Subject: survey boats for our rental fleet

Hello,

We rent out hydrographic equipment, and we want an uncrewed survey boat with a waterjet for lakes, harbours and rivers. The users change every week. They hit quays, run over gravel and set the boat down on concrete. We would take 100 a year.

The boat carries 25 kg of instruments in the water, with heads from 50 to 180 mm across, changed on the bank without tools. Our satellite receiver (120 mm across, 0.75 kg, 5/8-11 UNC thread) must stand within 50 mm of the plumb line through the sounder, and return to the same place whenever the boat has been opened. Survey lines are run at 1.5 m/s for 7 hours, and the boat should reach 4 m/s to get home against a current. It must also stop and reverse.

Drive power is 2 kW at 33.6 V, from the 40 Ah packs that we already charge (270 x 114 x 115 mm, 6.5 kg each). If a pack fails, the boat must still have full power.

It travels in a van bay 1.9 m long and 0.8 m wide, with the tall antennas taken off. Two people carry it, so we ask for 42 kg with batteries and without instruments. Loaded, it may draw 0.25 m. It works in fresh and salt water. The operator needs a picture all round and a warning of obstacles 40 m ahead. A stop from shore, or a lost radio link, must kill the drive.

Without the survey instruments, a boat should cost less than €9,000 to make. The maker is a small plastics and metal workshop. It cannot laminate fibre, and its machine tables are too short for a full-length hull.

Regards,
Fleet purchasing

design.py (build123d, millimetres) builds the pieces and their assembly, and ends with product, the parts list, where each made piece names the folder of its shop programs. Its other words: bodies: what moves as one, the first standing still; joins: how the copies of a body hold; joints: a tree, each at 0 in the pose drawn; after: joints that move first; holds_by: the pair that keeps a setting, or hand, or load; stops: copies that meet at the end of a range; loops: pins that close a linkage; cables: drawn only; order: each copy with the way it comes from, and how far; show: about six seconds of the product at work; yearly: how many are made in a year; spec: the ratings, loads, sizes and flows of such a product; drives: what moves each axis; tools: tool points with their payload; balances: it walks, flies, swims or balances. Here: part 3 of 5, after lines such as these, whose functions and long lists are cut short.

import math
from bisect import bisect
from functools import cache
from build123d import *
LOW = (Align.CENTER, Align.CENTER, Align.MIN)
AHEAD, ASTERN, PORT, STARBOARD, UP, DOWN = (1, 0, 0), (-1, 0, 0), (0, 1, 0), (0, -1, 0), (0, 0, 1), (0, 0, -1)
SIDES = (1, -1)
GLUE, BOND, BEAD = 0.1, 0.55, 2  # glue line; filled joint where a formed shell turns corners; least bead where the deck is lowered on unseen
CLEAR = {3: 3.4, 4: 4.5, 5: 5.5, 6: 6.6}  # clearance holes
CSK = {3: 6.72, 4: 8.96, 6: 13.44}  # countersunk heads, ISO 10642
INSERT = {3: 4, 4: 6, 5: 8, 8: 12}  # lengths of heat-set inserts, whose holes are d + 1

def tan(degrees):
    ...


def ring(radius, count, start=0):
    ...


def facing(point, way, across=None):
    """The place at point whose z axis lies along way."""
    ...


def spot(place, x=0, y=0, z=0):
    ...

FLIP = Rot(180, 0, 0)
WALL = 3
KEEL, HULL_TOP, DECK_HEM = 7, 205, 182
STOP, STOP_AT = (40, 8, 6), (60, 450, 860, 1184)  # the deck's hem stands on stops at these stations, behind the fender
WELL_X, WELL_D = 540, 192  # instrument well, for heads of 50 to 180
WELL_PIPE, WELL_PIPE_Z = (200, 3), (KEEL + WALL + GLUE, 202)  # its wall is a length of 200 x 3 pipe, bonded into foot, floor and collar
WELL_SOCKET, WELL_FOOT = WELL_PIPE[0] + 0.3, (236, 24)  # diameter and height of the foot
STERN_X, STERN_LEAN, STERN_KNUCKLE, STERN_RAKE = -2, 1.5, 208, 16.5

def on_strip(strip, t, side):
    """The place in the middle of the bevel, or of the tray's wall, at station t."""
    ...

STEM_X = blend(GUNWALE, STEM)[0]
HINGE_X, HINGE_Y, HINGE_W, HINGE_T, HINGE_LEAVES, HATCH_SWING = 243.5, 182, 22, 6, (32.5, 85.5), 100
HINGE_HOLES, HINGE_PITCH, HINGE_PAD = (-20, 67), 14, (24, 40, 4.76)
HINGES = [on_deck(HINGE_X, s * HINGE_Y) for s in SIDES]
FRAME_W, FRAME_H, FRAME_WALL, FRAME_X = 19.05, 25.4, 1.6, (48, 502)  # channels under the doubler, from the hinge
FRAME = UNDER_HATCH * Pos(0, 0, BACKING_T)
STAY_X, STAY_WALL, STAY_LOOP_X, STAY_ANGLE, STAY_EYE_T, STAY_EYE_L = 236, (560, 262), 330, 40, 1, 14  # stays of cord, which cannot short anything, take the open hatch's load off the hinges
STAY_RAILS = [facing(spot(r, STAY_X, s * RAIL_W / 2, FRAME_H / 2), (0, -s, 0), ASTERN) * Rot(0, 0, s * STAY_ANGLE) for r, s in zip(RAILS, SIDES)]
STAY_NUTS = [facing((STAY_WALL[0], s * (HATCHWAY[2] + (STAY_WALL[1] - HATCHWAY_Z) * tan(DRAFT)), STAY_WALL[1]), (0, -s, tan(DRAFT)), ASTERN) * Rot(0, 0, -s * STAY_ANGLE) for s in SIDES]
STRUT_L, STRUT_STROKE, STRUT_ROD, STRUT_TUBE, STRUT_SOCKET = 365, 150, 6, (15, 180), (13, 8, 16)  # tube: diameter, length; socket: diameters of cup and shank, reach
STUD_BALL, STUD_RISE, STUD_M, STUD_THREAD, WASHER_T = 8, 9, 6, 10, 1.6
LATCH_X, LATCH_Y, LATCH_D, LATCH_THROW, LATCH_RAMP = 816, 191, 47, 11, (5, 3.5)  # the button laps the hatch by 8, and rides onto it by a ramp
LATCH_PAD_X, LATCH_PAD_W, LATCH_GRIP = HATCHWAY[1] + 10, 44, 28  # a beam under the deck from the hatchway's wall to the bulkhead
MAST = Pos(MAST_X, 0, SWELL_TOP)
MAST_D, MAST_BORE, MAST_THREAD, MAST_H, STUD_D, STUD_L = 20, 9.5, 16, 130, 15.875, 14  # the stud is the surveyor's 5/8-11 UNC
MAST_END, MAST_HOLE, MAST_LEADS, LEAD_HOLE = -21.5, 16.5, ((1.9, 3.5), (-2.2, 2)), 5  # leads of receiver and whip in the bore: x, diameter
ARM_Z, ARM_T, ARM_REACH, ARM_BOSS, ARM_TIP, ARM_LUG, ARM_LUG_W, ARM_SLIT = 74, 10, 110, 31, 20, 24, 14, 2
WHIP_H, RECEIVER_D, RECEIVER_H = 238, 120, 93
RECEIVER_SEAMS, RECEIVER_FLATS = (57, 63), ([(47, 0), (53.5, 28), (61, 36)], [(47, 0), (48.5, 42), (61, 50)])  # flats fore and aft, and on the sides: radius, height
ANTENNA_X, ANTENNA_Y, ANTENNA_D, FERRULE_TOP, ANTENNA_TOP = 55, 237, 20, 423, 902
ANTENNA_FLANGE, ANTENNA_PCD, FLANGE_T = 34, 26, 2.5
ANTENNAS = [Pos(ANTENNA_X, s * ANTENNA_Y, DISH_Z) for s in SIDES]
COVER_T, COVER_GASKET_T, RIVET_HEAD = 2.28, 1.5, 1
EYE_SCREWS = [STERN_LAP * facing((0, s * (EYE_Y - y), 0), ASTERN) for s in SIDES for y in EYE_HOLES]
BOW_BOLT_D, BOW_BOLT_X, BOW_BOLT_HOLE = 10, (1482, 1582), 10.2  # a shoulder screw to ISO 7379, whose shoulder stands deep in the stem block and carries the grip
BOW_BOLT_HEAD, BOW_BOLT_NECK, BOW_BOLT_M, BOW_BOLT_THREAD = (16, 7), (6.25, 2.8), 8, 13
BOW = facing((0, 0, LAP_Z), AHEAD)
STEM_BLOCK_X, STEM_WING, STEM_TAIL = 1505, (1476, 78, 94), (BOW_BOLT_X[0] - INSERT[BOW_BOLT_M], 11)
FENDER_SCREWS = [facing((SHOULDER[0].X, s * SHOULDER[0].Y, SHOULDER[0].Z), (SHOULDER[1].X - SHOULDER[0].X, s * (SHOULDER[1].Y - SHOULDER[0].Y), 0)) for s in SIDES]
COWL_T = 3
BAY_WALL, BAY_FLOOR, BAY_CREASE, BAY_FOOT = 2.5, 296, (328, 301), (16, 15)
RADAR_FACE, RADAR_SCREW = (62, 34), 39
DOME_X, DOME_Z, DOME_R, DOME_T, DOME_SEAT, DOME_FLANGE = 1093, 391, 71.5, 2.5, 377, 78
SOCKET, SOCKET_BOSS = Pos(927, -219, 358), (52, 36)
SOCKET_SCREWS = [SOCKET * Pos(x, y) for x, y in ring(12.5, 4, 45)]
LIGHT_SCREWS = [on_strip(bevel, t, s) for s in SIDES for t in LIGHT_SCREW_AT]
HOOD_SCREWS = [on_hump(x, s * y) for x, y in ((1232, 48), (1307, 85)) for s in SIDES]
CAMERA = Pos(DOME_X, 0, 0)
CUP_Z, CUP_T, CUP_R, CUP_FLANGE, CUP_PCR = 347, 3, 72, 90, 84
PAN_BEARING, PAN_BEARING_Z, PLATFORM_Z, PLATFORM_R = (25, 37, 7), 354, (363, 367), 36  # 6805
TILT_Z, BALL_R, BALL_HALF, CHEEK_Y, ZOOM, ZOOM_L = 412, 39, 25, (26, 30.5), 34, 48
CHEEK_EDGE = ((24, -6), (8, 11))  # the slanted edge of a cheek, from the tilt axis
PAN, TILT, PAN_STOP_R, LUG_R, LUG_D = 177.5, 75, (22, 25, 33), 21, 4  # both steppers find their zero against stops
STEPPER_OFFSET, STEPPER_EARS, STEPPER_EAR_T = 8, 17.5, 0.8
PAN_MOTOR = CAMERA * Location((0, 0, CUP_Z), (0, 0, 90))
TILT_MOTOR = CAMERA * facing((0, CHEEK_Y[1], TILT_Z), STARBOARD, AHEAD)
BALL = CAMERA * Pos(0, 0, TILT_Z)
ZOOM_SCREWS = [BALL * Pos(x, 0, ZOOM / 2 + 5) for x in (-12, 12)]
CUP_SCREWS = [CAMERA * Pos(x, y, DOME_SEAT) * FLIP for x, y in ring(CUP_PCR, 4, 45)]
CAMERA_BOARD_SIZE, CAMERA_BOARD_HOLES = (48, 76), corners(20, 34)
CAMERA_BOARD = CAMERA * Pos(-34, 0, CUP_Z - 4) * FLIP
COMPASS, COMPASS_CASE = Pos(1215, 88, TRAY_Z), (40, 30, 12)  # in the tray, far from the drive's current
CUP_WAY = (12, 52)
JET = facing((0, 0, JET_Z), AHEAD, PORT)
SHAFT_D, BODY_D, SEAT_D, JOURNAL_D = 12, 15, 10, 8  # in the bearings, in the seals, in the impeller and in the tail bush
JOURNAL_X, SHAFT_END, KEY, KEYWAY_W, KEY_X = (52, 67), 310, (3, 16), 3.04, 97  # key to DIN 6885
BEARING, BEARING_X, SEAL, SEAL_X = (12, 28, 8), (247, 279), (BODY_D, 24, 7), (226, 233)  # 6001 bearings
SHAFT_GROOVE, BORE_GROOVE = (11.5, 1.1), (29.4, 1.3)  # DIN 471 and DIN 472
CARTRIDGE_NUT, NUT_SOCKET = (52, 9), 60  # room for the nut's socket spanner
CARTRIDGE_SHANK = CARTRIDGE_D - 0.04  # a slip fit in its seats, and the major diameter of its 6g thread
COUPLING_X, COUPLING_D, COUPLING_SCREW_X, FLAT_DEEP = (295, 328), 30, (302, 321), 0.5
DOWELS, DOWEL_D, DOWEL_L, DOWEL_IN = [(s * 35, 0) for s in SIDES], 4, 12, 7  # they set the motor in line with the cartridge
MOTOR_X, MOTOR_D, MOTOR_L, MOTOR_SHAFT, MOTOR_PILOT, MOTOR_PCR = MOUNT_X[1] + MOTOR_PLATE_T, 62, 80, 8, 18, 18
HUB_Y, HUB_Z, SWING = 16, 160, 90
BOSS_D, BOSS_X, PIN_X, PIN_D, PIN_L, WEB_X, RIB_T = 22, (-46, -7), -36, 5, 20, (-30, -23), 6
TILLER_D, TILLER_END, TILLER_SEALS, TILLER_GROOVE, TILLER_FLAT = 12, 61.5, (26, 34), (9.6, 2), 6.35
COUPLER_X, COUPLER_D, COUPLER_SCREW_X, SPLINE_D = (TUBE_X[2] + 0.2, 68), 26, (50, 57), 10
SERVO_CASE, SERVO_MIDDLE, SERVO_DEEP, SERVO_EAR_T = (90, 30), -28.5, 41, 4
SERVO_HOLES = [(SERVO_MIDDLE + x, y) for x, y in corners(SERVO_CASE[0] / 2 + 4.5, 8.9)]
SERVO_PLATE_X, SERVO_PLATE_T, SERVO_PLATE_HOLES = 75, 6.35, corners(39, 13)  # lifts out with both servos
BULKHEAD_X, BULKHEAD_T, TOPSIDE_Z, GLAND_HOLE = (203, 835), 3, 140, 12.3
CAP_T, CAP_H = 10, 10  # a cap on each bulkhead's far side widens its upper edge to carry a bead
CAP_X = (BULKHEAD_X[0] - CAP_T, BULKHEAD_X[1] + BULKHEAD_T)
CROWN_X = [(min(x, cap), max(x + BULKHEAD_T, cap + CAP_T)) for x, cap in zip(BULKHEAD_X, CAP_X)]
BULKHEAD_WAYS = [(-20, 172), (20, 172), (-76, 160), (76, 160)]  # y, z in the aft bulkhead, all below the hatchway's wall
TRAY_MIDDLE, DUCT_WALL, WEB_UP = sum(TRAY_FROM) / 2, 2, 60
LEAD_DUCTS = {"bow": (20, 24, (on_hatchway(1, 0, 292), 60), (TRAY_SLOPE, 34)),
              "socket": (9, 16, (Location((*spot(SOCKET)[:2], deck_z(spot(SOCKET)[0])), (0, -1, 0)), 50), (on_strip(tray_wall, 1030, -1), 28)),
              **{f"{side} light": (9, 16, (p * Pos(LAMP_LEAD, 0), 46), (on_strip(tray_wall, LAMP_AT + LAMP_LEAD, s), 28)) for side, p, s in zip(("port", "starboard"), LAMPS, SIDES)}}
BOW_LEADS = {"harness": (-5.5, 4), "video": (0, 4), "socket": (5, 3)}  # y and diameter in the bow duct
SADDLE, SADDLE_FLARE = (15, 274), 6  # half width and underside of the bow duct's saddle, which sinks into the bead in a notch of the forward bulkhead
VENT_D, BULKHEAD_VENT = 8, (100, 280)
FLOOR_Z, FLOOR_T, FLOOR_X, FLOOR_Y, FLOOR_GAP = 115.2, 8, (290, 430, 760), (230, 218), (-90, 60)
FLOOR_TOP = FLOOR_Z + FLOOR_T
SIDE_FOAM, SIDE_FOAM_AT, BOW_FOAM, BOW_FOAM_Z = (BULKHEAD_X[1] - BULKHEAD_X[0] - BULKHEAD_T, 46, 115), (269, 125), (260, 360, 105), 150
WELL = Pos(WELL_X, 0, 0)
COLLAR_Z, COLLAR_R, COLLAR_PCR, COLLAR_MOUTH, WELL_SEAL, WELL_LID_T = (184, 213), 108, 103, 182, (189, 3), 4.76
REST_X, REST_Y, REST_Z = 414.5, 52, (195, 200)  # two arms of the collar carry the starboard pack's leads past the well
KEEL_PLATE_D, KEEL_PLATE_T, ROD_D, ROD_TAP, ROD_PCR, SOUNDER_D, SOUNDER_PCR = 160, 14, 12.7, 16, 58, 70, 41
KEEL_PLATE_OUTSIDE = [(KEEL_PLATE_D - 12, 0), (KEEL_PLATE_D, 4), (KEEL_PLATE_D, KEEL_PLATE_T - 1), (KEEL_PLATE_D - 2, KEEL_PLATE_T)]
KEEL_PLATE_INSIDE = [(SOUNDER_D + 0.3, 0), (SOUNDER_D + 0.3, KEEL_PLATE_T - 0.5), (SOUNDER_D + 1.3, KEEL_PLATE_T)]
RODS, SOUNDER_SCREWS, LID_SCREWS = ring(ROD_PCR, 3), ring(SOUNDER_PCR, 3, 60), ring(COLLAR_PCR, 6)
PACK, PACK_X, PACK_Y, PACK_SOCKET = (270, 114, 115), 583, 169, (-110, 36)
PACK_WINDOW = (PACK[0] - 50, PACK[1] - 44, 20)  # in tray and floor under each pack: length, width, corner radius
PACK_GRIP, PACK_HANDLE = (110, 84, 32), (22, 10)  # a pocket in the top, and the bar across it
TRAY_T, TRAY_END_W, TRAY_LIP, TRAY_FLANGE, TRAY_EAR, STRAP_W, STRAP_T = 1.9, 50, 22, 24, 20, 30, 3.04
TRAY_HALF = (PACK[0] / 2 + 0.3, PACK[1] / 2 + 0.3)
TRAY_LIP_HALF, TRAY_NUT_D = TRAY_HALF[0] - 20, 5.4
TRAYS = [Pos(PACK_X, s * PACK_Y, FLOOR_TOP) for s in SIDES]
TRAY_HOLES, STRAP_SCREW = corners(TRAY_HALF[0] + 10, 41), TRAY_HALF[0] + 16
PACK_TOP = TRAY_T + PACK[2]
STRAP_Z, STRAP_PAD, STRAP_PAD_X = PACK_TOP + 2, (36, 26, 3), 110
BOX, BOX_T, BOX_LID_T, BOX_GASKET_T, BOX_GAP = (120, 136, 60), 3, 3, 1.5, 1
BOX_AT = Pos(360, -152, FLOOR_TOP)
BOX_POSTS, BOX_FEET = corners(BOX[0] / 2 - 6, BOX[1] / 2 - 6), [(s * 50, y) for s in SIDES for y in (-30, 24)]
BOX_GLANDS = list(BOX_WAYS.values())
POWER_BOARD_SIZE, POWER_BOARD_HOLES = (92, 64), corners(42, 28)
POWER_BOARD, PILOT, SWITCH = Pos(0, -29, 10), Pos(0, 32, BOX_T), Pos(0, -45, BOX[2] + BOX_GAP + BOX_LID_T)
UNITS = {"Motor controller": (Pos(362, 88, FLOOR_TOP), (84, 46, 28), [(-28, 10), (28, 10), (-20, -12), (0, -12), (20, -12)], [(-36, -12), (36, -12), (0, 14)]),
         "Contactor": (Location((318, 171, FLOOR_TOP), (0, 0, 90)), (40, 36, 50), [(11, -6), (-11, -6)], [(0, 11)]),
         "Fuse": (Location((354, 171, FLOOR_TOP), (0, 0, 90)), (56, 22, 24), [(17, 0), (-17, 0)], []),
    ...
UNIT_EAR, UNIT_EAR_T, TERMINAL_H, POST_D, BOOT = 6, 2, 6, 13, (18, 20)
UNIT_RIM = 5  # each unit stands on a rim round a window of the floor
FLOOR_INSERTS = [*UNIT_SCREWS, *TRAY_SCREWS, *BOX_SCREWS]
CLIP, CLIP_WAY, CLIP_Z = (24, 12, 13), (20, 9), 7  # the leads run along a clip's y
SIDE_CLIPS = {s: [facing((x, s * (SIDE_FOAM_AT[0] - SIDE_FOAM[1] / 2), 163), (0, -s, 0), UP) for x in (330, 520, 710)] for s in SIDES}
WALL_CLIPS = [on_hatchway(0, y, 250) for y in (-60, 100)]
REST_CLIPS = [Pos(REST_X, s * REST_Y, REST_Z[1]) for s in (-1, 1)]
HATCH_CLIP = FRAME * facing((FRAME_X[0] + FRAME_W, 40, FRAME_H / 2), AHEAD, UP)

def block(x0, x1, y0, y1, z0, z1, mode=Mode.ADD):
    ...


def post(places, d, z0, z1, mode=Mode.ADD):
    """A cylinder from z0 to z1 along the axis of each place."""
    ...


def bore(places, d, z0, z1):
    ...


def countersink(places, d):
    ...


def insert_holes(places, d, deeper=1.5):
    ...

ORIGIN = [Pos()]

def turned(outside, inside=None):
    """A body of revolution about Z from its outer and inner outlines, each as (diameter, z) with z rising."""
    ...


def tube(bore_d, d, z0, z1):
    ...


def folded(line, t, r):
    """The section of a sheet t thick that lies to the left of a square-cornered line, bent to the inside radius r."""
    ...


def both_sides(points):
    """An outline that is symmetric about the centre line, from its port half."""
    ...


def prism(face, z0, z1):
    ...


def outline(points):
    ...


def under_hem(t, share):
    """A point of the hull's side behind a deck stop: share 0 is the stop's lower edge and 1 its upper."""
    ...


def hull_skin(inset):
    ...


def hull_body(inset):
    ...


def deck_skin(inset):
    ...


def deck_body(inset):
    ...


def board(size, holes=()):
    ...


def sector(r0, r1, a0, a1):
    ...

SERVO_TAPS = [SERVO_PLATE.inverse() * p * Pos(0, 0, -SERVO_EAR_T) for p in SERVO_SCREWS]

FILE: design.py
def make_servo_plate():
    with BuildPart() as plate:
        with BuildSketch():
            with Locations((0, -SERVO_MIDDLE)):
                RectangleRounded(92, SERVO_CASE[0] + 21, 5)
                Rectangle(2 * HUB_Y + SERVO_CASE[1] + 0.5, SERVO_CASE[0] + 0.5, mode=Mode.SUBTRACT)
            with Locations(*SERVO_PLATE_HOLES):
                Circle(CLEAR[5] / 2, mode=Mode.SUBTRACT)
        extrude(amount=SERVO_PLATE_T)
        bore(SERVO_TAPS, 5, -SERVO_PLATE_T, 0)
    return plate.part


# ======== Inside

def common_section(body, xs, z0, z1):
    """What the sections of a body at both xs have in common between two heights, as (y, z)."""
    window = outline([(-400, z0), (400, z0), (400, z1), (-400, z1)])
    with BuildSketch() as common:
        for x, mode in zip(xs, (Mode.ADD, Mode.INTERSECT)):
            plane = Plane.YZ.offset(x)
            add([plane.to_local_coords(f) for f in body.intersect(plane * window).faces()], mode=mode)
    return common.sketch


def saddle(grow):
    (half, low), top = SADDLE, 360
    return outline([(s * (half + grow + (z - low) * tan(SADDLE_FLARE)), z) for s, z in ((1, low - grow), (1, top), (-1, top), (-1, low - grow))])


@cache
def crown(k):
    """The part of a bulkhead above the hull's rim, which stands a bead's thickness clear of the deck."""
    return common_section(deck_skin(WALL + BEAD), CROWN_X[k], HULL_TOP + BEAD, 400)


@cache
def bulkhead_outline(k):
    """The section of hull and deck that the aft (0) or forward (1) bulkhead fills; it bears on the topsides."""
    faces = (BULKHEAD_X[k], BULKHEAD_X[k] + BULKHEAD_T)
    with BuildSketch() as wall:
        add(common_section(hull_body(WALL + BOND), faces, 0, TOPSIDE_Z))
        add(common_section(hull_skin(WALL + GLUE), faces, TOPSIDE_Z, HULL_TOP + BEAD))
        add(crown(k))
        if k:
            add(saddle(BEAD), mode=Mode.SUBTRACT)
    return wall.sketch


def bulkhead(k, ways=()):
    with BuildPart() as wall:
        extrude(bulkhead_outline(k), BULKHEAD_T, dir=UP)
        bore([Pos(BULKHEAD_VENT)], VENT_D, 0, BULKHEAD_T)
        if ways:
            bore([Pos(way) for way in ways], GLAND_HOLE, 0, BULKHEAD_T)
    return wall.part


def bulkhead_cap(k):
    with BuildSketch() as inside:
        add(Pos(0, -CAP_H) * crown(k))
        for s in SIDES:
            add(Pos(s * CAP_H, 0) * crown(k), mode=Mode.INTERSECT)
        if k:
            add(saddle(BEAD + CAP_H), mode=Mode.SUBTRACT)
    with BuildPart() as cap:
        with BuildSketch():
            add(crown(k))
            add(inside.sketch, mode=Mode.SUBTRACT)
            if k:
                add(saddle(BEAD), mode=Mode.SUBTRACT)
        extrude(amount=CAP_T, dir=UP)
    return cap.part


def bulkhead_bead(k):
    """The adhesive on a bulkhead and its cap, as the deck leaves it; it runs into the lap's bead on both sides."""
    x0, x1 = CROWN_X[k]
    with BuildPart() as bead:
        block(x0, x1, -400, 400, HULL_TOP, 400)
        add(deck_skin(WALL), mode=Mode.INTERSECT)
        for face in (bulkhead_outline(k), saddle(0))[:k + 1]:
            extrude(Plane.YZ.offset(x0) * face, x1 - x0, dir=AHEAD, mode=Mode.SUBTRACT)
    return bead.part


def make_lap_bead():
    with BuildPart() as bead:
        block(STERN_X, STEM_X, -400, 400, DECK_HEM, HULL_TOP)
        add(deck_body(WALL), mode=Mode.INTERSECT)
        add(hull_body(0), mode=Mode.SUBTRACT)
        bore([*EYE_SCREWS, *FENDER_SCREWS], CLEAR[5], -10, 0)
        bore([BOW], BOW_BOLT_HOLE, STEM_BLOCK_X, STEM_X)
    return bead.part


def make_aft_bulkhead():
    return bulkhead(0, BULKHEAD_WAYS)


def make_forward_bulkhead():
    return bulkhead(1)


def make_aft_cap():
    return bulkhead_cap(0)


def make_forward_cap():
    return bulkhead_cap(1)


def make_aft_bead():
    return bulkhead_bead(0)


def make_forward_bead():
    return bulkhead_bead(1)


def duct_line(name, reach=0, y=0):
    """The corners of a lead duct's centre line, from reach outside its first mouth to as far outside its second."""
    _, _, (first, first_run), (second, second_run) = LEAD_DUCTS[name]
    return [Vector(spot(mouth, z=z)) + Vector(0, y, 0) for mouth, z in ((first, reach), (first, -first_run), (second, -second_run), (second, reach))]


def make_lead_duct(name):
    d, radius, *ends = LEAD_DUCTS[name]
    mouths = [mouth for mouth, _ in ends]
    with BuildPart() as duct:
        with BuildLine() as path:
            FilletPolyline(*duct_line(name), radius=radius)
        post(mouths, d + 8, -WALL - DUCT_WALL, 0)
        start, *bends, end = duct_line(name)
        web = Plane(start, end - start, (end - start).cross(sum(bends, Vector()) / 2 - start))
        with BuildSketch(web) as side:  # a web ties the duct to the deck all along
            low = [tuple(web.to_local_coords(p))[:2] for p in (start, *bends, end)]
            Polygon(*low, (low[-1][0], -WEB_UP), (0, -WEB_UP), align=None)
            fillet([side.vertices().sort_by_distance(p)[0] for p in low[1:3]], radius)
        extrude(amount=WALL / 2, both=True)
        if name == "bow":
            x0, x1 = CROWN_X[1]
            extrude(Plane.YZ.offset(x0 - BEAD) * saddle(0), x1 - x0 + 2 * BEAD, dir=AHEAD)
        for size, mode in ((d + 2 * DUCT_WALL, Mode.ADD), (d, Mode.SUBTRACT)):
            with BuildSketch(mouths[0]):
                Circle(size / 2)
            sweep(path=path.wire(), mode=mode)
        add(deck_body(WALL), mode=Mode.INTERSECT)
    return duct.part


def make_bow_duct():
    return make_lead_duct("bow")


def make_socket_duct():
    return make_lead_duct("socket")


def make_port_light_duct():
    return make_lead_duct("port light")


def make_starboard_light_duct():
    return make_lead_duct("starboard light")


def make_floor():
    (x0, x1, x2), (wide, narrow) = FLOOR_X, FLOOR_Y
    with BuildPart() as floor:
        with BuildSketch() as plan:
            Polygon(*both_sides([(x0, wide), (x1, wide), (x1 + 20, narrow), (x2, narrow)]), align=None)
            fillet(plan.vertices(), 12)
            with Locations((WELL_X, sum(FLOOR_GAP) / 2)):
                Rectangle(WELL_X, FLOOR_GAP[1] - FLOOR_GAP[0], align=(Align.MAX, Align.CENTER), mode=Mode.SUBTRACT)
            with Locations(WELL):
                Circle(WELL_SOCKET / 2, mode=Mode.SUBTRACT)
            with Locations(spot(BOX_AT, 0, -6)[:2]):
                RectangleRounded(BOX[0] - 44, BOX[1] - 36, 12, mode=Mode.SUBTRACT)
            with Locations(*((PACK_X, s * PACK_Y) for s in SIDES)):
                RectangleRounded(*PACK_WINDOW, mode=Mode.SUBTRACT)
            for place, (length, width, _), *_ in UNITS.values():
                with Locations(Pos(0, 0, -FLOOR_TOP) * place):
                    RectangleRounded(length - 2 * UNIT_RIM, width - 2 * UNIT_RIM, 4, mode=Mode.SUBTRACT)
        extrude(amount=-FLOOR_T)
        bore([Pos(spot(p)[:2]) for p in FLOOR_INSERTS], 5, -FLOOR_T, 0)
    return floor.part


def make_side_foam():
    with BuildPart() as foam:
        Box(*SIDE_FOAM, align=(Align.MIN, Align.CENTER, Align.MIN))
    return foam.part


def make_bow_foam():
    with BuildPart() as foam:
        Box(*BOW_FOAM, align=(Align.MIN, Align.CENTER, Align.MIN))
    return foam.part


def make_well_tube():
    d, wall = WELL_PIPE
    return tube(d - 2 * wall, d, *WELL_PIPE_Z)


def make_well_foot():
    """A socket for the pipe, with a flange that is bonded to the bottom and to both sides of the centre hull."""
    (d, high), z = WELL_FOOT, WELL_PIPE_Z[0]
    with BuildPart() as foot:
        add(turned([(d, z), (d, z + 4), (WELL_SOCKET + 8, z + 12), (WELL_SOCKET + 8, z + high)], [(WELL_SOCKET, z), (WELL_SOCKET, z + high - 1), (WELL_SOCKET + 2, z + high)]))
        add(hull_skin(WALL + GLUE).moved(WELL.inverse()), mode=Mode.INTERSECT)
    return foot.part


def make_well_collar():
    z0, z1 = COLLAR_Z
    seat = WELL_PIPE_Z[1] + GLUE
    with BuildPart() as collar:
        for s in SIDES:
            block(REST_X - CLIP[0] / 2 - WELL_X, -REST_Y, s * (REST_Y - CLIP[1] / 2), s * (REST_Y + CLIP[1] / 2), *REST_Z)
        bore(ORIGIN, WELL_SOCKET + 2, z0, z1)
        add(turned([(WELL_SOCKET + 8, z0), (WELL_SOCKET + 8, z1 - 16), (2 * COLLAR_R, z1 - 10), (2 * COLLAR_R, z1)],
                   [(WELL_SOCKET + 2, z0), (WELL_SOCKET, z0 + 1), (WELL_SOCKET, seat), (COLLAR_MOUTH, seat), (COLLAR_MOUTH, z1)]))
        add(tube(WELL_SEAL[0] - 1, WELL_SEAL[0] + 2 * WELL_SEAL[1] + 1, z1 - 0.75 * WELL_SEAL[1], z1), mode=Mode.SUBTRACT)
        insert_holes([Pos(x, y, z1) for x, y in LID_SCREWS], 4, 2)
    return collar.part


def make_well_lid():
    with BuildPart() as lid:
        with BuildSketch():
            Circle(COLLAR_R + 2)
            for holes, d in ((LID_SCREWS, CLEAR[4]), (RODS, CLEAR[6]), ([(0, 0)], 12)):
                with Locations(*holes):
                    Circle(d / 2, mode=Mode.SUBTRACT)
        extrude(amount=WELL_LID_T)
    return lid.part


def make_well_rod():
    with BuildPart() as rod:
        Cylinder(ROD_D / 2, COLLAR_Z[1] - KEEL_PLATE_T, align=LOW)
        bore([Pos(), Pos(0, 0, COLLAR_Z[1] - KEEL_PLATE_T) * FLIP], 6, 0, ROD_TAP)
    return rod.part


def make_keel_plate():
    with BuildPart() as plate:
        add(turned(KEEL_PLATE_OUTSIDE, KEEL_PLATE_INSIDE))
        rods = [Pos(x, y) * FLIP for x, y in RODS]
        bore(rods, CLEAR[6], -KEEL_PLATE_T, 0)
        countersink(rods, 6)
        bore([Pos(x, y) for x, y in SOUNDER_SCREWS], 4, 0, KEEL_PLATE_T)
    return plate.part


def tray_bottom():
    x, y = TRAY_HALF
    with BuildSketch() as bottom:
        RectangleRounded(2 * (x + TRAY_EAR), 2 * (y - TRAY_T), 4)
        with GridLocations(2 * (x - TRAY_T - 3 + TRAY_EAR), 0, 2, 1):
            Rectangle(2 * TRAY_EAR, TRAY_END_W + 6, mode=Mode.SUBTRACT)
        with GridLocations(0, 2 * (y - TRAY_T), 1, 2):
            Rectangle(2 * (x + TRAY_EAR), 6, mode=Mode.SUBTRACT)
        Rectangle(2 * (x - TRAY_T), TRAY_END_W)
        Rectangle(2 * TRAY_LIP_HALF, 2 * (y - TRAY_T))
        with Locations(*TRAY_HOLES):
            Circle(CLEAR[4] / 2, mode=Mode.SUBTRACT)
    return bottom.sketch


def make_battery_tray():
    x, y = TRAY_HALF
    top = STRAP_Z - TRAY_T
    with BuildPart() as tray:
        extrude(tray_bottom(), TRAY_T)
        ends = [(-x - TRAY_FLANGE, top), (-x - TRAY_T, top), (-x - TRAY_T, 0), (x + TRAY_T, 0), (x + TRAY_T, top), (x + TRAY_FLANGE, top)]
        extrude(Plane.XZ * folded(ends, TRAY_T, TRAY_T), TRAY_END_W / 2, both=True)
        extrude(Plane.YZ * folded([(-y - TRAY_T, TRAY_LIP), (-y - TRAY_T, 0), (y + TRAY_T, 0), (y + TRAY_T, TRAY_LIP)], TRAY_T, TRAY_T), TRAY_LIP_HALF, both=True)
        bore([Pos(s * STRAP_SCREW, 0) for s in SIDES], TRAY_NUT_D, top, STRAP_Z)
        with BuildSketch():
            RectangleRounded(*PACK_WINDOW)
        extrude(amount=TRAY_T, mode=Mode.SUBTRACT)
    return tray.part


def make_hold_down():
    with BuildPart() as strap:
        with BuildSketch():
            RectangleRounded(2 * (TRAY_HALF[0] + TRAY_FLANGE), STRAP_W, 6)
            with GridLocations(2 * STRAP_SCREW, 0, 2, 1):
                Circle(CLEAR[4] / 2, mode=Mode.SUBTRACT)
        extrude(amount=STRAP_T)
    return strap.part


def make_hold_down_pad():
    with BuildPart() as pad:
        with BuildSketch():
            RectangleRounded(*STRAP_PAD[:2], 4)
        extrude(amount=-STRAP_PAD[2])
    return pad.part


def box_room():
    with BuildSketch() as room:
        Rectangle(BOX[0] - 2 * BOX_T, BOX[1] - 2 * BOX_T)
        with Locations(*BOX_POSTS):
            RectangleRounded(13, 13, 5, mode=Mode.SUBTRACT)
    return room.sketch


def make_electronics_box():
    with BuildPart() as box:
        with BuildSketch():
            RectangleRounded(*BOX[:2], 6)
        extrude(amount=BOX[2])
        extrude(Plane.XY.offset(BOX_T) * box_room(), BOX[2], mode=Mode.SUBTRACT)
        bosses = [POWER_BOARD * Pos(x, y) for x, y in POWER_BOARD_HOLES]
        post(bosses, 7.5, -8, 0)
        insert_holes(bosses, 3)
        posts = [Pos(x, y, BOX[2] + BOX_GAP) for x, y in BOX_POSTS]
        post(posts, 7, -BOX_GAP, 0)
        insert_holes(posts, 3, 3)
        bore([Pos(x, y) for x, y in BOX_FEET], CLEAR[4], 0, BOX_T)
        bore(BOX_GLANDS, GLAND_HOLE, -BOX_T, 0)
    return box.part


def make_box_gasket():
    with BuildPart() as gasket:
        with BuildSketch():
            RectangleRounded(BOX[0] + 4, BOX[1] + 4, 8)
            add(box_room(), mode=Mode.SUBTRACT)
            with Locations(*BOX_POSTS):
                Circle(3.7, mode=Mode.SUBTRACT)
        extrude(amount=BOX_GASKET_T)
    return gasket.part


def make_box_lid():
    with BuildPart() as lid:
        with BuildSketch():
            RectangleRounded(BOX[0] + 4, BOX[1] + 4, 8)
            with Locations(*BOX_POSTS):
                Circle(CLEAR[3] / 2, mode=Mode.SUBTRACT)
            with Locations(spot(SWITCH)[:2]):
                Circle(19.2 / 2, mode=Mode.SUBTRACT)
        extrude(amount=BOX_LID_T)
    return lid.part


def make_power_board():
    return board(POWER_BOARD_SIZE, POWER_BOARD_HOLES)


# ======== Camera

def stepper_screws(motor):
    return [motor * Pos(s * STEPPER_EARS, -STEPPER_OFFSET) * FLIP for s in SIDES]


def stepper_socket(motor, z0, z1):
    """The hole for a stepper's shaft with its two flats."""
    with BuildPart() as socket:
        with BuildSketch(motor * Pos(0, 0, z0)):
            Circle(2.55)
            Rectangle(6, 3.1, mode=Mode.INTERSECT)
        extrude(amount=z1 - z0)
    return socket.part


def pan_stop(inner, way, z0, z1):
    """The housing's rib and the yoke's tab each fill half of the angle that the pan leaves free."""
    half = (180 - PAN) / 2
    return prism(sector(inner, PAN_STOP_R[2], way - half, way + half), z0, z1)


def tilt_lugs():
    """One lug lies on the cheek's forward edge when the camera is level, the other on its aft edge at full tilt."""
    low, high = map(Vector, CHEEK_EDGE)
    normal = (high - low).cross(Vector(UP)).normalized()
    touch = math.degrees(math.atan2(normal.Y, normal.X) - math.acos((normal.dot(low) + LUG_D / 2) / LUG_R))
    return [facing((x, 0, z), STARBOARD) for angle in (touch, 180 - touch - TILT) for x, z in ring(LUG_R, 1, angle)]


def make_camera_housing(stock=0):
    local, floor, rim = CAMERA.inverse(), CUP_Z + CUP_T, DOME_SEAT - 2
    d, seat, top = PAN_BEARING[1], PAN_BEARING[1] + 2 * (GLUE - stock), PAN_BEARING_Z + PAN_BEARING[2]
    with BuildPart() as cup:
        add(turned([(2 * CUP_R, CUP_Z), (2 * CUP_R, rim - 4), (2 * CUP_FLANGE, rim - 4), (2 * CUP_FLANGE, DOME_SEAT)],
                   [(9.6, CUP_Z), (9.6, floor), (d - 4, floor), (d - 4, PAN_BEARING_Z), (seat, PAN_BEARING_Z), (seat, top), (d + 9, top), (d + 9, floor),
                    (2 * (CUP_R - CUP_T), floor), (2 * (CUP_R - CUP_T), rim), (2 * DOME_FLANGE + 0.6, rim), (2 * DOME_FLANGE + 0.6, DOME_SEAT)]))
        bosses = [local * CAMERA_BOARD * Pos(x, y) for x, y in CAMERA_BOARD_HOLES]
        post(bosses, 7.5, -5, 0)
        insert_holes(bosses + [local * p for p in stepper_screws(PAN_MOTOR)], 3)
        bore([local * p for p in CUP_SCREWS], CLEAR[3], 0, 6)
        bore([Pos(CUP_WAY)], 14, CUP_Z, floor)
        add(pan_stop(PAN_STOP_R[0], 180, floor, top))
    return cup.part


def make_camera_yoke(stock=0):
    local, (z0, z1), (y0, y1) = CAMERA.inverse(), PLATFORM_Z, CHEEK_Y
    d, top = PAN_BEARING[0] - 2 * (GLUE - stock), PAN_BEARING_Z + PAN_BEARING[2]
    with BuildPart() as yoke:
        add(turned([(PAN_BEARING[0] - 1.2, CUP_Z + 4.5), (d, CUP_Z + 5), (d, top), (28, top), (28, z0), (2 * PLATFORM_R, z0), (2 * PLATFORM_R, z1)]))
        for s in SIDES:
            with BuildSketch(Plane.XZ.offset(s * y0)) as cheek:
                forward = [(16, z0), *((x, TILT_Z + z) for x, z in CHEEK_EDGE)]
                Polygon(*forward, *((-x, z) for x, z in forward[::-1]), align=None)
                fillet(cheek.vertices().filter_by(lambda v: v.Y > z1), 6)
            extrude(amount=s * (y1 - y0))
        add(pan_stop(PAN_STOP_R[1], 0, top - 3, z0))
        bore([local * TILT_MOTOR], 9.6, 0, y1 - y0)
        bore([facing((0, 0, TILT_Z), STARBOARD)], 4.2, y0, y1)
        bore([local * p for p in stepper_screws(TILT_MOTOR)], 4, y0 - y1, 0)
        add(stepper_socket(local * PAN_MOTOR, 4, 11), mode=Mode.SUBTRACT)
    return yoke.part


def make_camera_ball():
    local = BALL.inverse()
    with BuildPart() as ball:
        Sphere(BALL_R)
        block(-BALL_R, BALL_R, -BALL_HALF, BALL_HALF, -BALL_R, BALL_R, Mode.INTERSECT)
        block(-BALL_R, ZOOM_L / 2, -ZOOM / 2 - 0.2, ZOOM / 2 + 0.2, -ZOOM / 2 - 0.2, ZOOM / 2, Mode.SUBTRACT)
        bore([facing((0, 0, 0), AHEAD)], 27, 0, BALL_R)
        bore([local * p for p in ZOOM_SCREWS], CLEAR[3], -6, 0)
        bore([local * p for p in ZOOM_SCREWS], 6.4, 0, BALL_R)
        bore([facing((0, -BALL_HALF, 0), STARBOARD)], 4, -BALL_HALF + ZOOM / 2, 0)
        add(stepper_socket(local * TILT_MOTOR, 4, 11), mode=Mode.SUBTRACT)
        post(tilt_lugs(), LUG_D, BALL_HALF, CHEEK_Y[1])
    return ball.part


def make_camera_board():
    return board(CAMERA_BOARD_SIZE, CAMERA_BOARD_HOLES)


# ======== Standard parts

def hexagon(af, z0, z1, mode=Mode.ADD):
    with BuildPart() as body:
        with BuildSketch(Plane.XY.offset(z0)):
            RegularPolygon(af / 2, 6, major_radius=False)
        extrude(amount=z1 - z0)
    add(body.part, mode=mode)


def shank(d, length, to=0):
    return [(0.8 * d, -length), (d, 0.1 * d - length), (d, to)]


@cache
def make_cap_screw(d, length):
    head = {3: 5.5, 4: 7, 5: 8.5, 6: 10}[d]
    with BuildPart() as screw:
        add(turned([*shank(d, length), (head, 0), (head, 0.9 * d), (head - 0.2 * d, d)]))
        hexagon(d - 1 if d > 3 else 2.5, 0.45 * d, d, Mode.SUBTRACT)
    return screw.part


@cache
def make_button_screw(d, length):
    head, high = 1.9 * d, 0.55 * d
    with BuildPart() as screw:
        add(turned([*shank(d, length), (head, 0), (head, 0.2 * high), (0.8 * head, 0.65 * high), (0.42 * head, high)]))
        hexagon(0.62 * d, 0.35 * high, high, Mode.SUBTRACT)
    return screw.part


@cache
def make_sunk_screw(d, length):
    with BuildPart() as screw:
        add(turned([*shank(d, length, (d - CSK[d]) / 2), (CSK[d], 0)]))
        hexagon(0.65 * d, -0.4 * d, 0, Mode.SUBTRACT)
    return screw.part


@cache
def make_pan_screw(d, length, tapping=False):
    head, high = {2.2: (4.2, 1.83), 2.9: (5.5, 2.41), 3: (5.6, 2.4), 4.2: (8, 3.49)}[d]
    tip = [(0.2 * d, -length), (d, 0.8 * d - length), (d, 0)] if tapping else shank(d, length)
    with BuildPart() as screw:
        add(turned([*tip, (head, 0), (head, 0.55 * high), (0.6 * head, high)]))
        for a, b in ((0.27, 0.07), (0.07, 0.27)):
            block(-a * head, a * head, -b * head, b * head, 0.4 * high, high, Mode.SUBTRACT)
    return screw.part


def make_hex_bolt(d, length, af, high):
    with BuildPart() as bolt:
        add(turned(shank(d, length)))
        hexagon(af, 0, high)
    return bolt.part


@cache
def make_set_screw(d, length):
    with BuildPart() as screw:
        add(turned(shank(d, length)))
        hexagon(d / 2, -2.3, 0, Mode.SUBTRACT)
    return screw.part


@cache
def make_thumb_screw(length):
    with BuildPart() as screw:
        add(turned([*shank(4, length), (8, 0), (8, 6), (15.4, 6), (16, 6.3), (16, 9.2), (15.4, 9.5)]))
        bore([Pos(x, y) for x, y in ring(8.2, 16)], 1.2, 6, 10)
    return screw.part


def make_shoulder_screw():
    with BuildPart() as screw:
        add(turned([*shank(3, 7), (4, 0), (4, 6), (7, 6), (7, 9)]))
        hexagon(2, 7.5, 9, Mode.SUBTRACT)
    return screw.part


def make_bow_bolt():
    (head, high), (neck, neck_l), length = BOW_BOLT_HEAD, BOW_BOLT_NECK, BOW_BOLT_X[1] - BOW_BOLT_X[0]
    with BuildPart() as bolt:
        add(turned([*shank(BOW_BOLT_M, BOW_BOLT_THREAD, -neck_l), (neck, -neck_l), (neck, 0), (BOW_BOLT_D - 0.6, 0), (BOW_BOLT_D, 0.3), (BOW_BOLT_D, length),
                    (head, length), (head, length + high - 0.6), (head - 1.2, length + high)]))
        hexagon(5, length + high - 4.2, length + high, Mode.SUBTRACT)
    return bolt.part


@cache
def make_nut(d, af, high):
    with BuildPart() as nut:
        hexagon(af, 0, high)
        bore(ORIGIN, d, 0, high)
    return nut.part


@cache
def make_locking_nut(d):
    af, high, top = {4: (7, 3.2, 5), 10: (16, 8.4, 11.4)}[d]
    with BuildPart() as nut:
        hexagon(af, 0, high)
        add(turned([(0.94 * af, high), (0.8 * af, top)]))
        bore(ORIGIN, d, 0, top)
    return nut.part


@cache
def make_insert(d):
    return tube(d, d + 1, -INSERT[d], 0)


def make_washer():
    return tube(6.4, 12, 0, WASHER_T)


def make_rivet_nut():
    return turned([(5.9, -15), (5.9, 0), (9, 0), (9, RIVET_HEAD)], [(0, -15), (0, -13.5), (4, -13.5), (4, -5.5), (4.7, -5.5), (4.7, RIVET_HEAD)])


def make_clinch_nut():
    return turned([(5.4, -0.9), (5.4, 0), (7.9, 0), (7.9, 2)], [(4, -0.9), (4, 2)])


def make_dowel():
    return turned([(DOWEL_D - 0.8, 0), (DOWEL_D, 0.4), (DOWEL_D, DOWEL_L - 0.4), (DOWEL_D - 0.8, DOWEL_L)])

def make_cartridge_nut():
    d, high = CARTRIDGE_NUT
    with BuildPart() as nut:
        add(turned([(d - 8, 0), (d, 2), (d, high)], [(CARTRIDGE_SHANK, 0), (CARTRIDGE_SHANK, high)]))
        with PolarLocations(d / 2, 4, 45):
            Box(4, 5, high, align=LOW, mode=Mode.SUBTRACT)
        bore([facing((0, 0, high / 2 + 1), PORT)], 4, d / 2 - 3, d / 2)  # socket of the locking screw
    return nut.part


def make_anode():
    return turned([*shank(5, 7), (22, 0), (22, 4), (17, 7)])


def make_cable_clip():
    with BuildPart() as clip:
        Box(*CLIP, align=LOW)
        fillet(clip.edges().filter_by(Axis.Y).group_by(Axis.Z)[-1], 2)
        with Locations((0, 0, CLIP_Z)):
            Box(CLIP_WAY[0], CLIP[1], CLIP_WAY[1], mode=Mode.SUBTRACT)
    return clip.part


def make_spring_pin():
    with BuildPart() as pin:
        add(turned([(PIN_D - 1, 0), (PIN_D, 1), (PIN_D, PIN_L - 1), (PIN_D - 1, PIN_L)], [(PIN_D - 2, 0), (PIN_D - 2, PIN_L)]))
        block(-0.3, 0.3, 0, PIN_D, 0, PIN_L, Mode.SUBTRACT)
    return pin.part


@cache
def make_o_ring(inside, cord):
    with BuildPart() as o_ring:
        Torus((inside + cord) / 2, cord / 2)
    return o_ring.part


def make_inner_ring(sizes):
    d, outer, width = sizes
    return tube(d, d + 0.32 * (outer - d), 0, width)


def make_outer_ring(sizes):
    d, outer, width = sizes
    land, gap = outer - 0.3 * (outer - d), d + 0.32 * (outer - d) + 0.1
    return turned([(outer - 0.6, 0), (outer, 0.3), (outer, width - 0.3), (outer - 0.6, width)], [(land, 0), (land, 0.4), (gap, 0.4), (gap, width - 0.4), (land, width - 0.4), (land, width)])


def make_lip_seal():
    d, outer, width = SEAL
    return turned([(outer - 0.7, 0), (outer, 0.7), (outer, width - 0.7), (outer - 0.7, width)],
                  [(d + 3, 0), (d + 2.9, 2), (d, 5), (d + 3.2, 6.6), (d + 5, 6.2), (d + 4.2, 2), (outer - 2.8, 2), (outer - 2.6, width)])


def circlip(seat, other, lug, thick, gap):
    with BuildPart() as clip:
        with BuildSketch():
            Circle(max(seat, other) / 2)
            Circle(min(seat, other) / 2, mode=Mode.SUBTRACT)
            with Locations(*((s * (gap / 2 + 1.7), -(seat + lug) / 4) for s in SIDES)):
                Circle(1.7)
                Circle(0.85, mode=Mode.SUBTRACT)
            Rectangle(gap, seat, align=(Align.CENTER, Align.MAX), mode=Mode.SUBTRACT)
        extrude(amount=thick)
    return clip.part


def make_shaft_circlip():
    return circlip(SHAFT_GROOVE[0], 14.6, 17, 1, 3.3)


def make_bore_circlip():
    return circlip(BORE_GROOVE[0], 24, 16, 1.2, 5.4)


def make_key():
    with BuildPart() as key:
        with BuildSketch():
            SlotOverall(KEY[1], KEY[0])
        extrude(amount=KEY[0])
    return key.part


def make_tail_bush():
    return turned([(9.4, -9), (10, -8.2), (10, 0), (15, 0), (15, 1)], [(JOURNAL_D + 0.04, -9), (JOURNAL_D + 0.04, 1)])


def barb(z):
    """The outline of a tail for 4 mm hose that starts at z."""
    return [(4, z), *(p for k in (5, 8, 11) for p in ((4, z + k), (4.8, z + k))), (3.6, z + 14)]


def make_hose_barb():
    with BuildPart() as fitting:
        add(turned([(5, -4.5), (5, 0), *barb(4)]))
        hexagon(8, 0, 4)
        bore(ORIGIN, 2.5, -5, 18)
    return fitting.part


def make_through_hull():
    with BuildPart() as fitting:
        add(turned([*((d, -z) for d, z in barb(3)[::-1]), (14, -3), (14, 0), (8, 0), (8, 10), *barb(10)]))
        bore(ORIGIN, 2.5, -17, 24)
    return fitting.part


def make_hose_clamp():
    with BuildPart() as clamp:
        post(ORIGIN, 7, 3, 8)
        block(3, 5.5, -1.5, 1.5, 3, 8)
        bore(ORIGIN, 6, 3, 8)
    return clamp.part


def make_vent():
    return turned([(19, -0.3), (19, 0)])


def make_stay_eye():
    with BuildPart() as eye:
        post(ORIGIN, 9, 0, STAY_EYE_T)
        block(0, 7, -1.5, 1.5, 0, STAY_EYE_T)
        post([facing((0, 0, 1.8), AHEAD)], 3.4, 6, STAY_EYE_L)
        bore(ORIGIN, 4.3, 0, STAY_EYE_T)
    return eye.part


def make_mast_bush():
    with BuildPart() as bush:
        add(turned([(13, -2), (13, 0), (MAST_BORE + 1.2, 0), (MAST_BORE + 1.2, 8.5), (MAST_BORE - 0.5, 10)]))
        for x, d in MAST_LEADS:
            bore([Pos(x, 0)], d, -2, 10)
    return bush.part


def make_duct_bush():
    d = LEAD_DUCTS["bow"][0]
    with BuildPart() as bush:
        add(turned([(d - 0.5, -10), (d + 1, -8.5), (d + 1, 0), (d + 6, 0), (d + 6, 2)]))
        for y, size in BOW_LEADS.values():
            bore([Pos(0, y)], size, -10, 2)
    return bush.part


def make_lead_bush():
    return tube(MAST_LEADS[1][1], LEAD_HOLE + 0.6, 7, 9.6)


def make_gland():
    with BuildPart() as gland:
        add(turned([(12, -8), (12, 5.5), (16.7, 5.5), (16.7, 16), (15.9, 17.1), (12, 22)]))
        hexagon(15, 0, 3.5)
        bore(ORIGIN, 6.5, -8, 22)
    return gland.part


# ======== Units as sold

def hinge_leaf(side):
    """One leaf of a strap hinge: side 1 is the long one. The shoulders meet when it is fully open."""
    r = HINGE_T / 2
    shoulder, length, pin = r * tan(HATCH_SWING / 2), HINGE_LEAVES[side > 0], [facing((0, 0, r), PORT)]
    holes = [Pos(HINGE_HOLES[side > 0] + s * HINGE_PITCH / 2, 0, HINGE_T) for s in SIDES]
    with BuildPart() as leaf:
        block(side * shoulder, side * length, -HINGE_W / 2, HINGE_W / 2, 0, HINGE_T)
        fillet(leaf.edges().filter_by(Axis.Z).group_by(Axis.X)[-1 if side > 0 else 0], 3)
        for y0, y1 in [(-5, 5)] if side > 0 else [(-HINGE_W / 2, -5.1), (5.1, HINGE_W / 2)]:
            post(pin, HINGE_T, y0, y1)
            block(0, side * shoulder, y0, y1, 0, HINGE_T)
        post(pin, 3 + 0.05 * (side > 0), -6, 6, Mode.SUBTRACT if side > 0 else Mode.ADD)
        if side > 0:  # the strap bridges the hatch between knuckle and screws
            block(8, HINGE_HOLES[1] - HINGE_PITCH, -HINGE_W / 2, HINGE_W / 2, 0, 2, Mode.SUBTRACT)
        else:  # the ends of the pin
            for s in SIDES:
                bore(pin, 3, s * (HINGE_W / 2 - 0.5), s * HINGE_W / 2)
        bore(holes, CLEAR[4], -HINGE_T, 0)
        countersink(holes, 4)
    return leaf.part


def make_fixed_leaf():
    return hinge_leaf(-1)


def make_moving_leaf():
    return hinge_leaf(1)


ALONG_STRUT = facing((0, 0, 0), AHEAD)


def ball_socket():
    """An end of the gas spring, about the middle of its ball."""
    cup, shank_d, reach = STRUT_SOCKET
    with BuildPart() as socket:
        post(ORIGIN, cup, -0.3 * STUD_BALL, 0.7 * STUD_BALL)
        fillet(socket.edges().sort_by(Axis.Z)[-1], 1.2)
        post([ALONG_STRUT], shank_d, 0.4 * cup, reach)
        Sphere(STUD_BALL / 2 + 0.1, mode=Mode.SUBTRACT)
    return socket.part


def make_gas_spring_tube():
    (d, length), start = STRUT_TUBE, STRUT_SOCKET[2]
    with BuildPart() as body:
        post([ALONG_STRUT], d, start, start + length)
        fillet(body.edges().filter_by(GeomType.CIRCLE), 1.5)
        bore([ALONG_STRUT], STRUT_ROD + 0.2, start + 6, start + length)
        add(ball_socket())
    return body.part


def make_gas_spring_rod():
    start = STRUT_SOCKET[2]
    with BuildPart() as rod:
        post([ALONG_STRUT], STRUT_ROD, start, STRUT_L - STRUT_STROKE - start - 8)
        add(ball_socket())
    return rod.part


@cache
def make_ball_stud():
    with BuildPart() as stud:
        add(turned([*shank(STUD_M, STUD_THREAD), (4.3, 0), (4.3, STUD_RISE)]))
        hexagon(8, 0, 3.15)
        with Locations((0, 0, STUD_RISE)):
            Sphere(STUD_BALL / 2)
    return stud.part


LATCH_L = LATCH_GRIP + 8


def make_latch_barrel():
    return turned([(12, -LATCH_L), (12, 0), (18, 0), (18, 1.5)], [(8.05, -LATCH_L), (8.05, 1.5)])


def make_latch_button():
    with BuildPart() as button:
        with Locations((-LATCH_THROW, 0, 0)):
            add(turned([(LATCH_D - 2 * LATCH_RAMP[0], 0.05), (LATCH_D, LATCH_RAMP[1]), (LATCH_D, 5), (LATCH_D - 4, 7)]))
            with BuildSketch(Plane.XZ):
                with Locations((-LATCH_THROW, 6)):
                    Trapezoid(LATCH_D - 5, 6, 50, align=(Align.CENTER, Align.MIN))
        extrude(amount=4.5, both=True)
        bore(ORIGIN, 18.4, 0, 1.5)
        add(turned([(10.5, -LATCH_L - 1.5), (10.5, -LATCH_L), (8, -LATCH_L), (8, 2)]))
    return button.part


def make_antenna_socket():
    with BuildPart() as socket:  # type N, 5/8-24 UNEF
        add(turned([(10, -14), (10, 0), (ANTENNA_FLANGE, 0), (ANTENNA_FLANGE, FLANGE_T), (STUD_D, FLANGE_T), (STUD_D, 20)]))
        bore([Pos(x, y) for x, y in ring(ANTENNA_PCD / 2, 4, 45)], CLEAR[3], 0, FLANGE_T)
    return socket.part


FERRULE_H = FERRULE_TOP - spot(ANTENNAS[0])[2]


def make_antenna_ferrule():
    d = ANTENNA_D
    bead, grooves = [(d, 16), (d + 2, 17), (d + 2, 19), (d, 20)], [(d, 34), (d - 2, 34.5), (d - 2, 37), (d + 1, 37.5), (d + 1, 40.5), (d - 1, 41), (d - 1, 42), (d + 1, 42.5)]
    return turned([(d - 1, 8), (d, 9), *bead, *grooves, (d + 1, FERRULE_H)], [(STUD_D, 8), (STUD_D, 20), (0, 20), (0, FERRULE_H - 20), (d, FERRULE_H - 20), (d, FERRULE_H)])


def make_antenna_tube():
    top = FERRULE_H + ANTENNA_TOP - FERRULE_TOP
    return turned([(ANTENNA_D, FERRULE_H - 20), (ANTENNA_D, top - 1), (ANTENNA_D - 2, top)])


def make_whip():
    return turned([(6, -ARM_T), (6, 0), (10, 0), (8, 40), (2, WHIP_H - 1), (1, WHIP_H)])


def make_receiver():
    r, top = RECEIVER_D / 2, RECEIVER_H
    with BuildPart() as receiver:
        with BuildSketch(Plane.XZ) as profile:
            with BuildLine():
                Polyline((0, top), (0, 0), (r - 4, 0), (r, 75), (r - 10, 77), (r - 12, 86))
                TangentArc((0, top), (r - 12, 86), tangent=(1, 0))
            make_face()
            for corner, radius in (((r - 4, 0), 5), ((r, 75), 2), ((r - 10, 77), 6), ((r - 12, 86), 5)):
                fillet(profile.vertices().sort_by_distance(corner)[0], radius)
        revolve(axis=Axis.Z)
        for z in RECEIVER_SEAMS:
            add(tube(RECEIVER_D - 3, RECEIVER_D, z, z + 0.5), mode=Mode.SUBTRACT)
        for plane, flat in zip((Plane.XZ, Plane.YZ), RECEIVER_FLATS):
            for s in SIDES:
                with BuildSketch(plane):
                    Polygon(*((s * u, z) for u, z in (*flat, (flat[-1][0], 0))[::-s]), align=None)
                extrude(amount=r, both=True, mode=Mode.SUBTRACT)
        bore(ORIGIN, STUD_D, 0, STUD_L + 3)
    return receiver.part


def make_deck_socket():
    with BuildPart() as socket:  # TNC
        with BuildSketch():
            RectangleRounded(25.4, 25.4, 2)
        extrude(amount=1.5)
        add(turned([(9, -8), (9, 1.5), (17, 1.5), (17, 4), (14, 4), (14, 13)], [(0, -8), (0, 6), (9.5, 6), (9.5, 13)]))
        bore([SOCKET.inverse() * p for p in SOCKET_SCREWS], 2.4, 0, 2)
    return socket.part


def make_dome():
    with BuildPart() as dome:
        with BuildSketch(Plane.XZ):
            with BuildLine():
                r, low = DOME_R - DOME_T, DOME_SEAT - DOME_Z
                for radius in (DOME_R, r):
                    CenterArc((0, 0), radius, 0, 90)
                Line((0, r), (0, DOME_R))
                Polyline((DOME_R, 0), (DOME_R, low), (DOME_FLANGE, low), (DOME_FLANGE, low - 2), (r, low - 2), (r, 0))
            make_face()
        revolve(axis=Axis.Z)
    return dome.part


def make_zoom_camera():
    with BuildPart() as camera:
        Box(ZOOM_L, ZOOM, ZOOM)
        post([facing((0, 0, 0), AHEAD)], 26, 0, 35)
        bore([facing((0, 0, 0), AHEAD)], 21, 34, 35)
        bore([BALL.inverse() * p for p in ZOOM_SCREWS], 3, -12, 0)
    return camera.part


def make_radar():
    with BuildPart() as radar:
        with BuildSketch():
            RectangleRounded(88, 44, 4)
        extrude(amount=-18)
        with BuildSketch():
            RectangleRounded(*RADAR_FACE, 4)
        extrude(amount=BAY_WALL + 1)
        bore([Pos(s * RADAR_SCREW, 0) for s in SIDES], 3, -8, 0)
    return radar.part


def make_stepper():
    with BuildPart() as motor:
        post([Pos(0, -STEPPER_OFFSET)], 28, -19, 0)
        block(-7.3, 7.3, -STEPPER_OFFSET - 17, -STEPPER_OFFSET, -18, -1.5)
        with BuildSketch():
            with Locations((0, -STEPPER_OFFSET)):
                SlotOverall(42, 7)
        extrude(amount=-STEPPER_EAR_T)
        post(ORIGIN, 9, 0, 1.5)
        bore(stepper_screws(Pos()), 4.2, 0, 1)
        bore(ORIGIN, 5.1, -6, 2)
    return motor.part


def make_stepper_shaft():
    with BuildPart() as shaft:
        post(ORIGIN, 5, -5.5, 10)
        for s in SIDES:
            block(-3, 3, s * 1.5, s * 3, 4, 10, Mode.SUBTRACT)
    return shaft.part


def make_servo():
    with BuildPart() as case:
        with Locations((SERVO_MIDDLE, 0, -SERVO_DEEP)):
            Box(*SERVO_CASE, SERVO_DEEP + 15, align=LOW)
        fillet(case.edges().filter_by(Axis.Z), 1.5)
        with BuildSketch():
            with Locations((SERVO_MIDDLE, 0)):
                RectangleRounded(SERVO_CASE[0] + 17, SERVO_CASE[1], 2.4)
            with Locations(*SERVO_HOLES):
                Circle(CLEAR[5] / 2, mode=Mode.SUBTRACT)
        extrude(amount=SERVO_EAR_T)
        post(ORIGIN, 18, 15, 17)
        bore(ORIGIN, SPLINE_D + 0.4, 15, 17)
    return case.part


def make_servo_output():
    return turned([(SPLINE_D, 15), (SPLINE_D, 23)], [(0, 15), (0, 16), (4, 16), (4, 23)])


def make_servo_coupler():
    x0, x1 = COUPLER_X
    with BuildPart() as coupler:
        add(turned([(COUPLER_D, x0), (COUPLER_D, x1 - 2), (COUPLER_D - 4, x1)], [(TILLER_D, x0), (TILLER_D, TILLER_END + 0.5), (SPLINE_D, TILLER_END + 0.5), (SPLINE_D, x1)]))
        bore([facing((0, 0, x), PORT) for x in COUPLER_SCREW_X], 6, 0, COUPLER_D)
    return coupler.part


def make_coupling():
    x0, x1 = COUPLING_X
    middle = (x0 + x1) / 2
    with BuildPart() as coupling:
        add(turned([(COUPLING_D, x0), (COUPLING_D, x1)], [(SHAFT_D, x0), (SHAFT_D, middle), (MOTOR_SHAFT, middle), (MOTOR_SHAFT, x1)]))
        add(tube(COUPLING_D - 2, COUPLING_D, middle - 4, middle + 4), mode=Mode.SUBTRACT)
        bore([facing((0, 0, x), AHEAD) for x in COUPLING_SCREW_X], 5, 0, COUPLING_D)
    return coupling.part


MOTOR_PHASES = [facing((y, MOTOR_D / 2, MOTOR_L - 8), PORT) for y in (13, 0, -13)]
MOTOR_BARBS = [facing((0, MOTOR_D / 2 - 1, z), PORT) for z in (20, 50)]
MOTOR_SENSOR = facing((0, 28, 64), PORT)


def make_motor():
    with BuildPart() as motor:
        add(turned([(MOTOR_PILOT - 0.1, -2), (MOTOR_PILOT - 0.1, 0), (56, 0), (56, 12), (MOTOR_D, 12), (MOTOR_D, 60), (56, 60), (56, MOTOR_L - 2), (52, MOTOR_L)],
                   [(MOTOR_SHAFT + 0.1, -2), (MOTOR_SHAFT + 0.1, 12), (29, 12), (29, 64), (0, 64), (0, MOTOR_L)]))
        post(MOTOR_PHASES, 8, -10, 4)
        post([MOTOR_SENSOR], 5, -2, 4)
        with Locations(*MOTOR_BARBS):
            add(turned(barb(0)))
        bore([Pos(x, y) for x, y in ring(MOTOR_PCR, 4, 45)], 4, 0, 9)
    return motor.part


def make_motor_rotor():
    with BuildPart() as rotor:
        add(turned([(MOTOR_SHAFT - 1, -25), (MOTOR_SHAFT, -24.5), (MOTOR_SHAFT, 12.1), (28, 12.1), (28, 63.9)]))
        block(MOTOR_SHAFT / 2 - FLAT_DEEP, 5, -4, 4, -25, -10, Mode.SUBTRACT)
    return rotor.part


def make_leak_probe():
    with BuildPart() as probe:
        Box(30, 16, 8, align=LOW)
        fillet(probe.edges().filter_by(Axis.Z), 3)
        post([facing((-15, s * 4, 2), ASTERN) for s in SIDES], 2, 0, 6)
    return probe.part


def make_transducer():
    with BuildPart() as head:
        add(turned([(SOUNDER_D, 0.5), (SOUNDER_D, KEEL_PLATE_T), (94, KEEL_PLATE_T), (94, KEEL_PLATE_T + 5), (SOUNDER_D, KEEL_PLATE_T + 5), (SOUNDER_D, 42), (16, 50), (10, 66)]))
        bore([Pos(x, y) for x, y in SOUNDER_SCREWS], CLEAR[4], 0, 30)
    return head.part


def make_battery():
    with BuildPart() as pack:
        Box(*PACK, align=LOW)
        fillet(pack.edges(), 4)
        with BuildSketch(Plane.XY.offset(PACK[2])):
            RectangleRounded(*PACK_GRIP[:2], 12)
        extrude(amount=-PACK_GRIP[2], mode=Mode.SUBTRACT)
        with BuildSketch(Plane.YZ):
            with Locations((0, PACK[2] - PACK_HANDLE[1] / 2)):
                RectangleRounded(*PACK_HANDLE, 4)
        extrude(amount=PACK_GRIP[0] / 2, both=True)
        post([Pos(*PACK_SOCKET, PACK[2])], 22, 0, 10)
    return pack.part


def make_battery_plug():
    return turned([(28, 0), (28, 14), (24, 16), (24, 26), (20, 28)], [(22, 0), (22, 10), (0, 10), (0, 28)])


def make_unit(name):
    _, (length, width, height), posts, sockets = UNITS[name]
    with BuildPart() as unit:
        Box(length, width, height, align=LOW)
        fillet(unit.edges().filter_by(Axis.Z), 4)
        with BuildSketch():
            SlotOverall(length + 4 * UNIT_EAR, 14)
            with GridLocations(length + 2 * UNIT_EAR, 0, 2, 1):
                Circle(CLEAR[4] / 2, mode=Mode.SUBTRACT)
        extrude(amount=UNIT_EAR_T)
        for terminals, d in ((posts, POST_D), (sockets, 9)):
            if terminals:
                post([Pos(x, y, height) for x, y in terminals], d, 0, TERMINAL_H)
        if name == "Motor controller":
            with Locations(*CONTROLLER_BARBS):
                add(turned(barb(0)))
    return unit.part


CONTROLLER_BARBS = [facing((x, -UNITS["Motor controller"][1][1] / 2, 8), STARBOARD) for x in (28, -28)]


def make_terminal_boot():
    d, high = BOOT
    return turned([(d, 0), (d, high - 8), (11, high)], [(POST_D - 0.4, 0), (POST_D - 0.4, high - 9), (7.5, high - 3), (7.5, high)])


def make_compass():
    with BuildPart() as compass:
        Box(*COMPASS_CASE, align=LOW)
        fillet(compass.edges().filter_by(Axis.Z), 4)
    return compass.part


def make_autopilot():
    with BuildPart() as pilot:
        Box(80, 44, 15, align=LOW)
        fillet(pilot.edges().filter_by(Axis.Z), 5)
    return pilot.part


def make_switch():
    return turned([(17, -30), (17, -16), (19, -16), (19, 0), (22, 0), (22, 1.2), (20, 2)], [(0, -30), (0, -5), (14.6, -5), (14.6, 2)])


def make_switch_button():
    return turned([(14.5, -2.5), (14.5, 2.3)])


# ======== Places of the small parts

def raised(places, z):
    return [p * Pos(0, 0, z) for p in places]


def on_jet(points, x):
    return [JET * Pos(a, b, x) for a, b in points]


def in_well(points, z):
    return [WELL * Pos(x, y, z) for x, y in points]


HINGE_PADS = [h * Pos(HINGE_HOLES[0], 0, -WALL) * FLIP for h in HINGES]
BEAMS = [FRAME * Location((x + s * FRAME_W / 2, 0, 0), 90) for x, s in zip(FRAME_X, SIDES)]
STAY_EYES = [*STAY_RAILS, *raised(STAY_NUTS, RIVET_HEAD)]
SCREW_BOSSES = [*raised(LIGHT_SCREWS, -WALL - 0.08), *raised(HOOD_SCREWS[:2], -COWL_T - GLUE)]
MAST_UNDER = MAST * Pos(0, 0, -WALL) * FLIP
RECEIVER = MAST * Pos(0, 0, MAST_H)
COUPLING_SCREWS = [JET * facing((d / 2 - FLAT_DEEP + 8, 0, x), AHEAD) for d, x in zip((SHAFT_D, MOTOR_SHAFT), COUPLING_SCREW_X)]
BULKHEADS, CAPS = ([facing((x, 0, 0), AHEAD, PORT) for x in xs] for xs in (BULKHEAD_X, CAP_X))
STOPS = [on_strip(under_hem, t, s) for s in SIDES for t in STOP_AT]
BULKHEAD_GLANDS = [BULKHEADS[0] * Pos(y, z, BULKHEAD_T) for y, z in BULKHEAD_WAYS]
BOW_MOUTH = LEAD_DUCTS["bow"][2][0]
CLIPS = [*SIDE_CLIPS[1], *SIDE_CLIPS[-1], *REST_CLIPS, *WALL_CLIPS, HATCH_CLIP]
STRAP_SCREWS = [t * Pos(s * STRAP_SCREW, 0, STRAP_Z) for t in TRAYS for s in SIDES]
PLUGS = [t * Pos(*PACK_SOCKET, PACK_TOP) for t in TRAYS]
WELL_TOP = COLLAR_Z[1] + WELL_LID_T
LID_POSTS = [BOX_AT * Pos(x, y, BOX[2] + BOX_GAP) for x, y in BOX_POSTS]
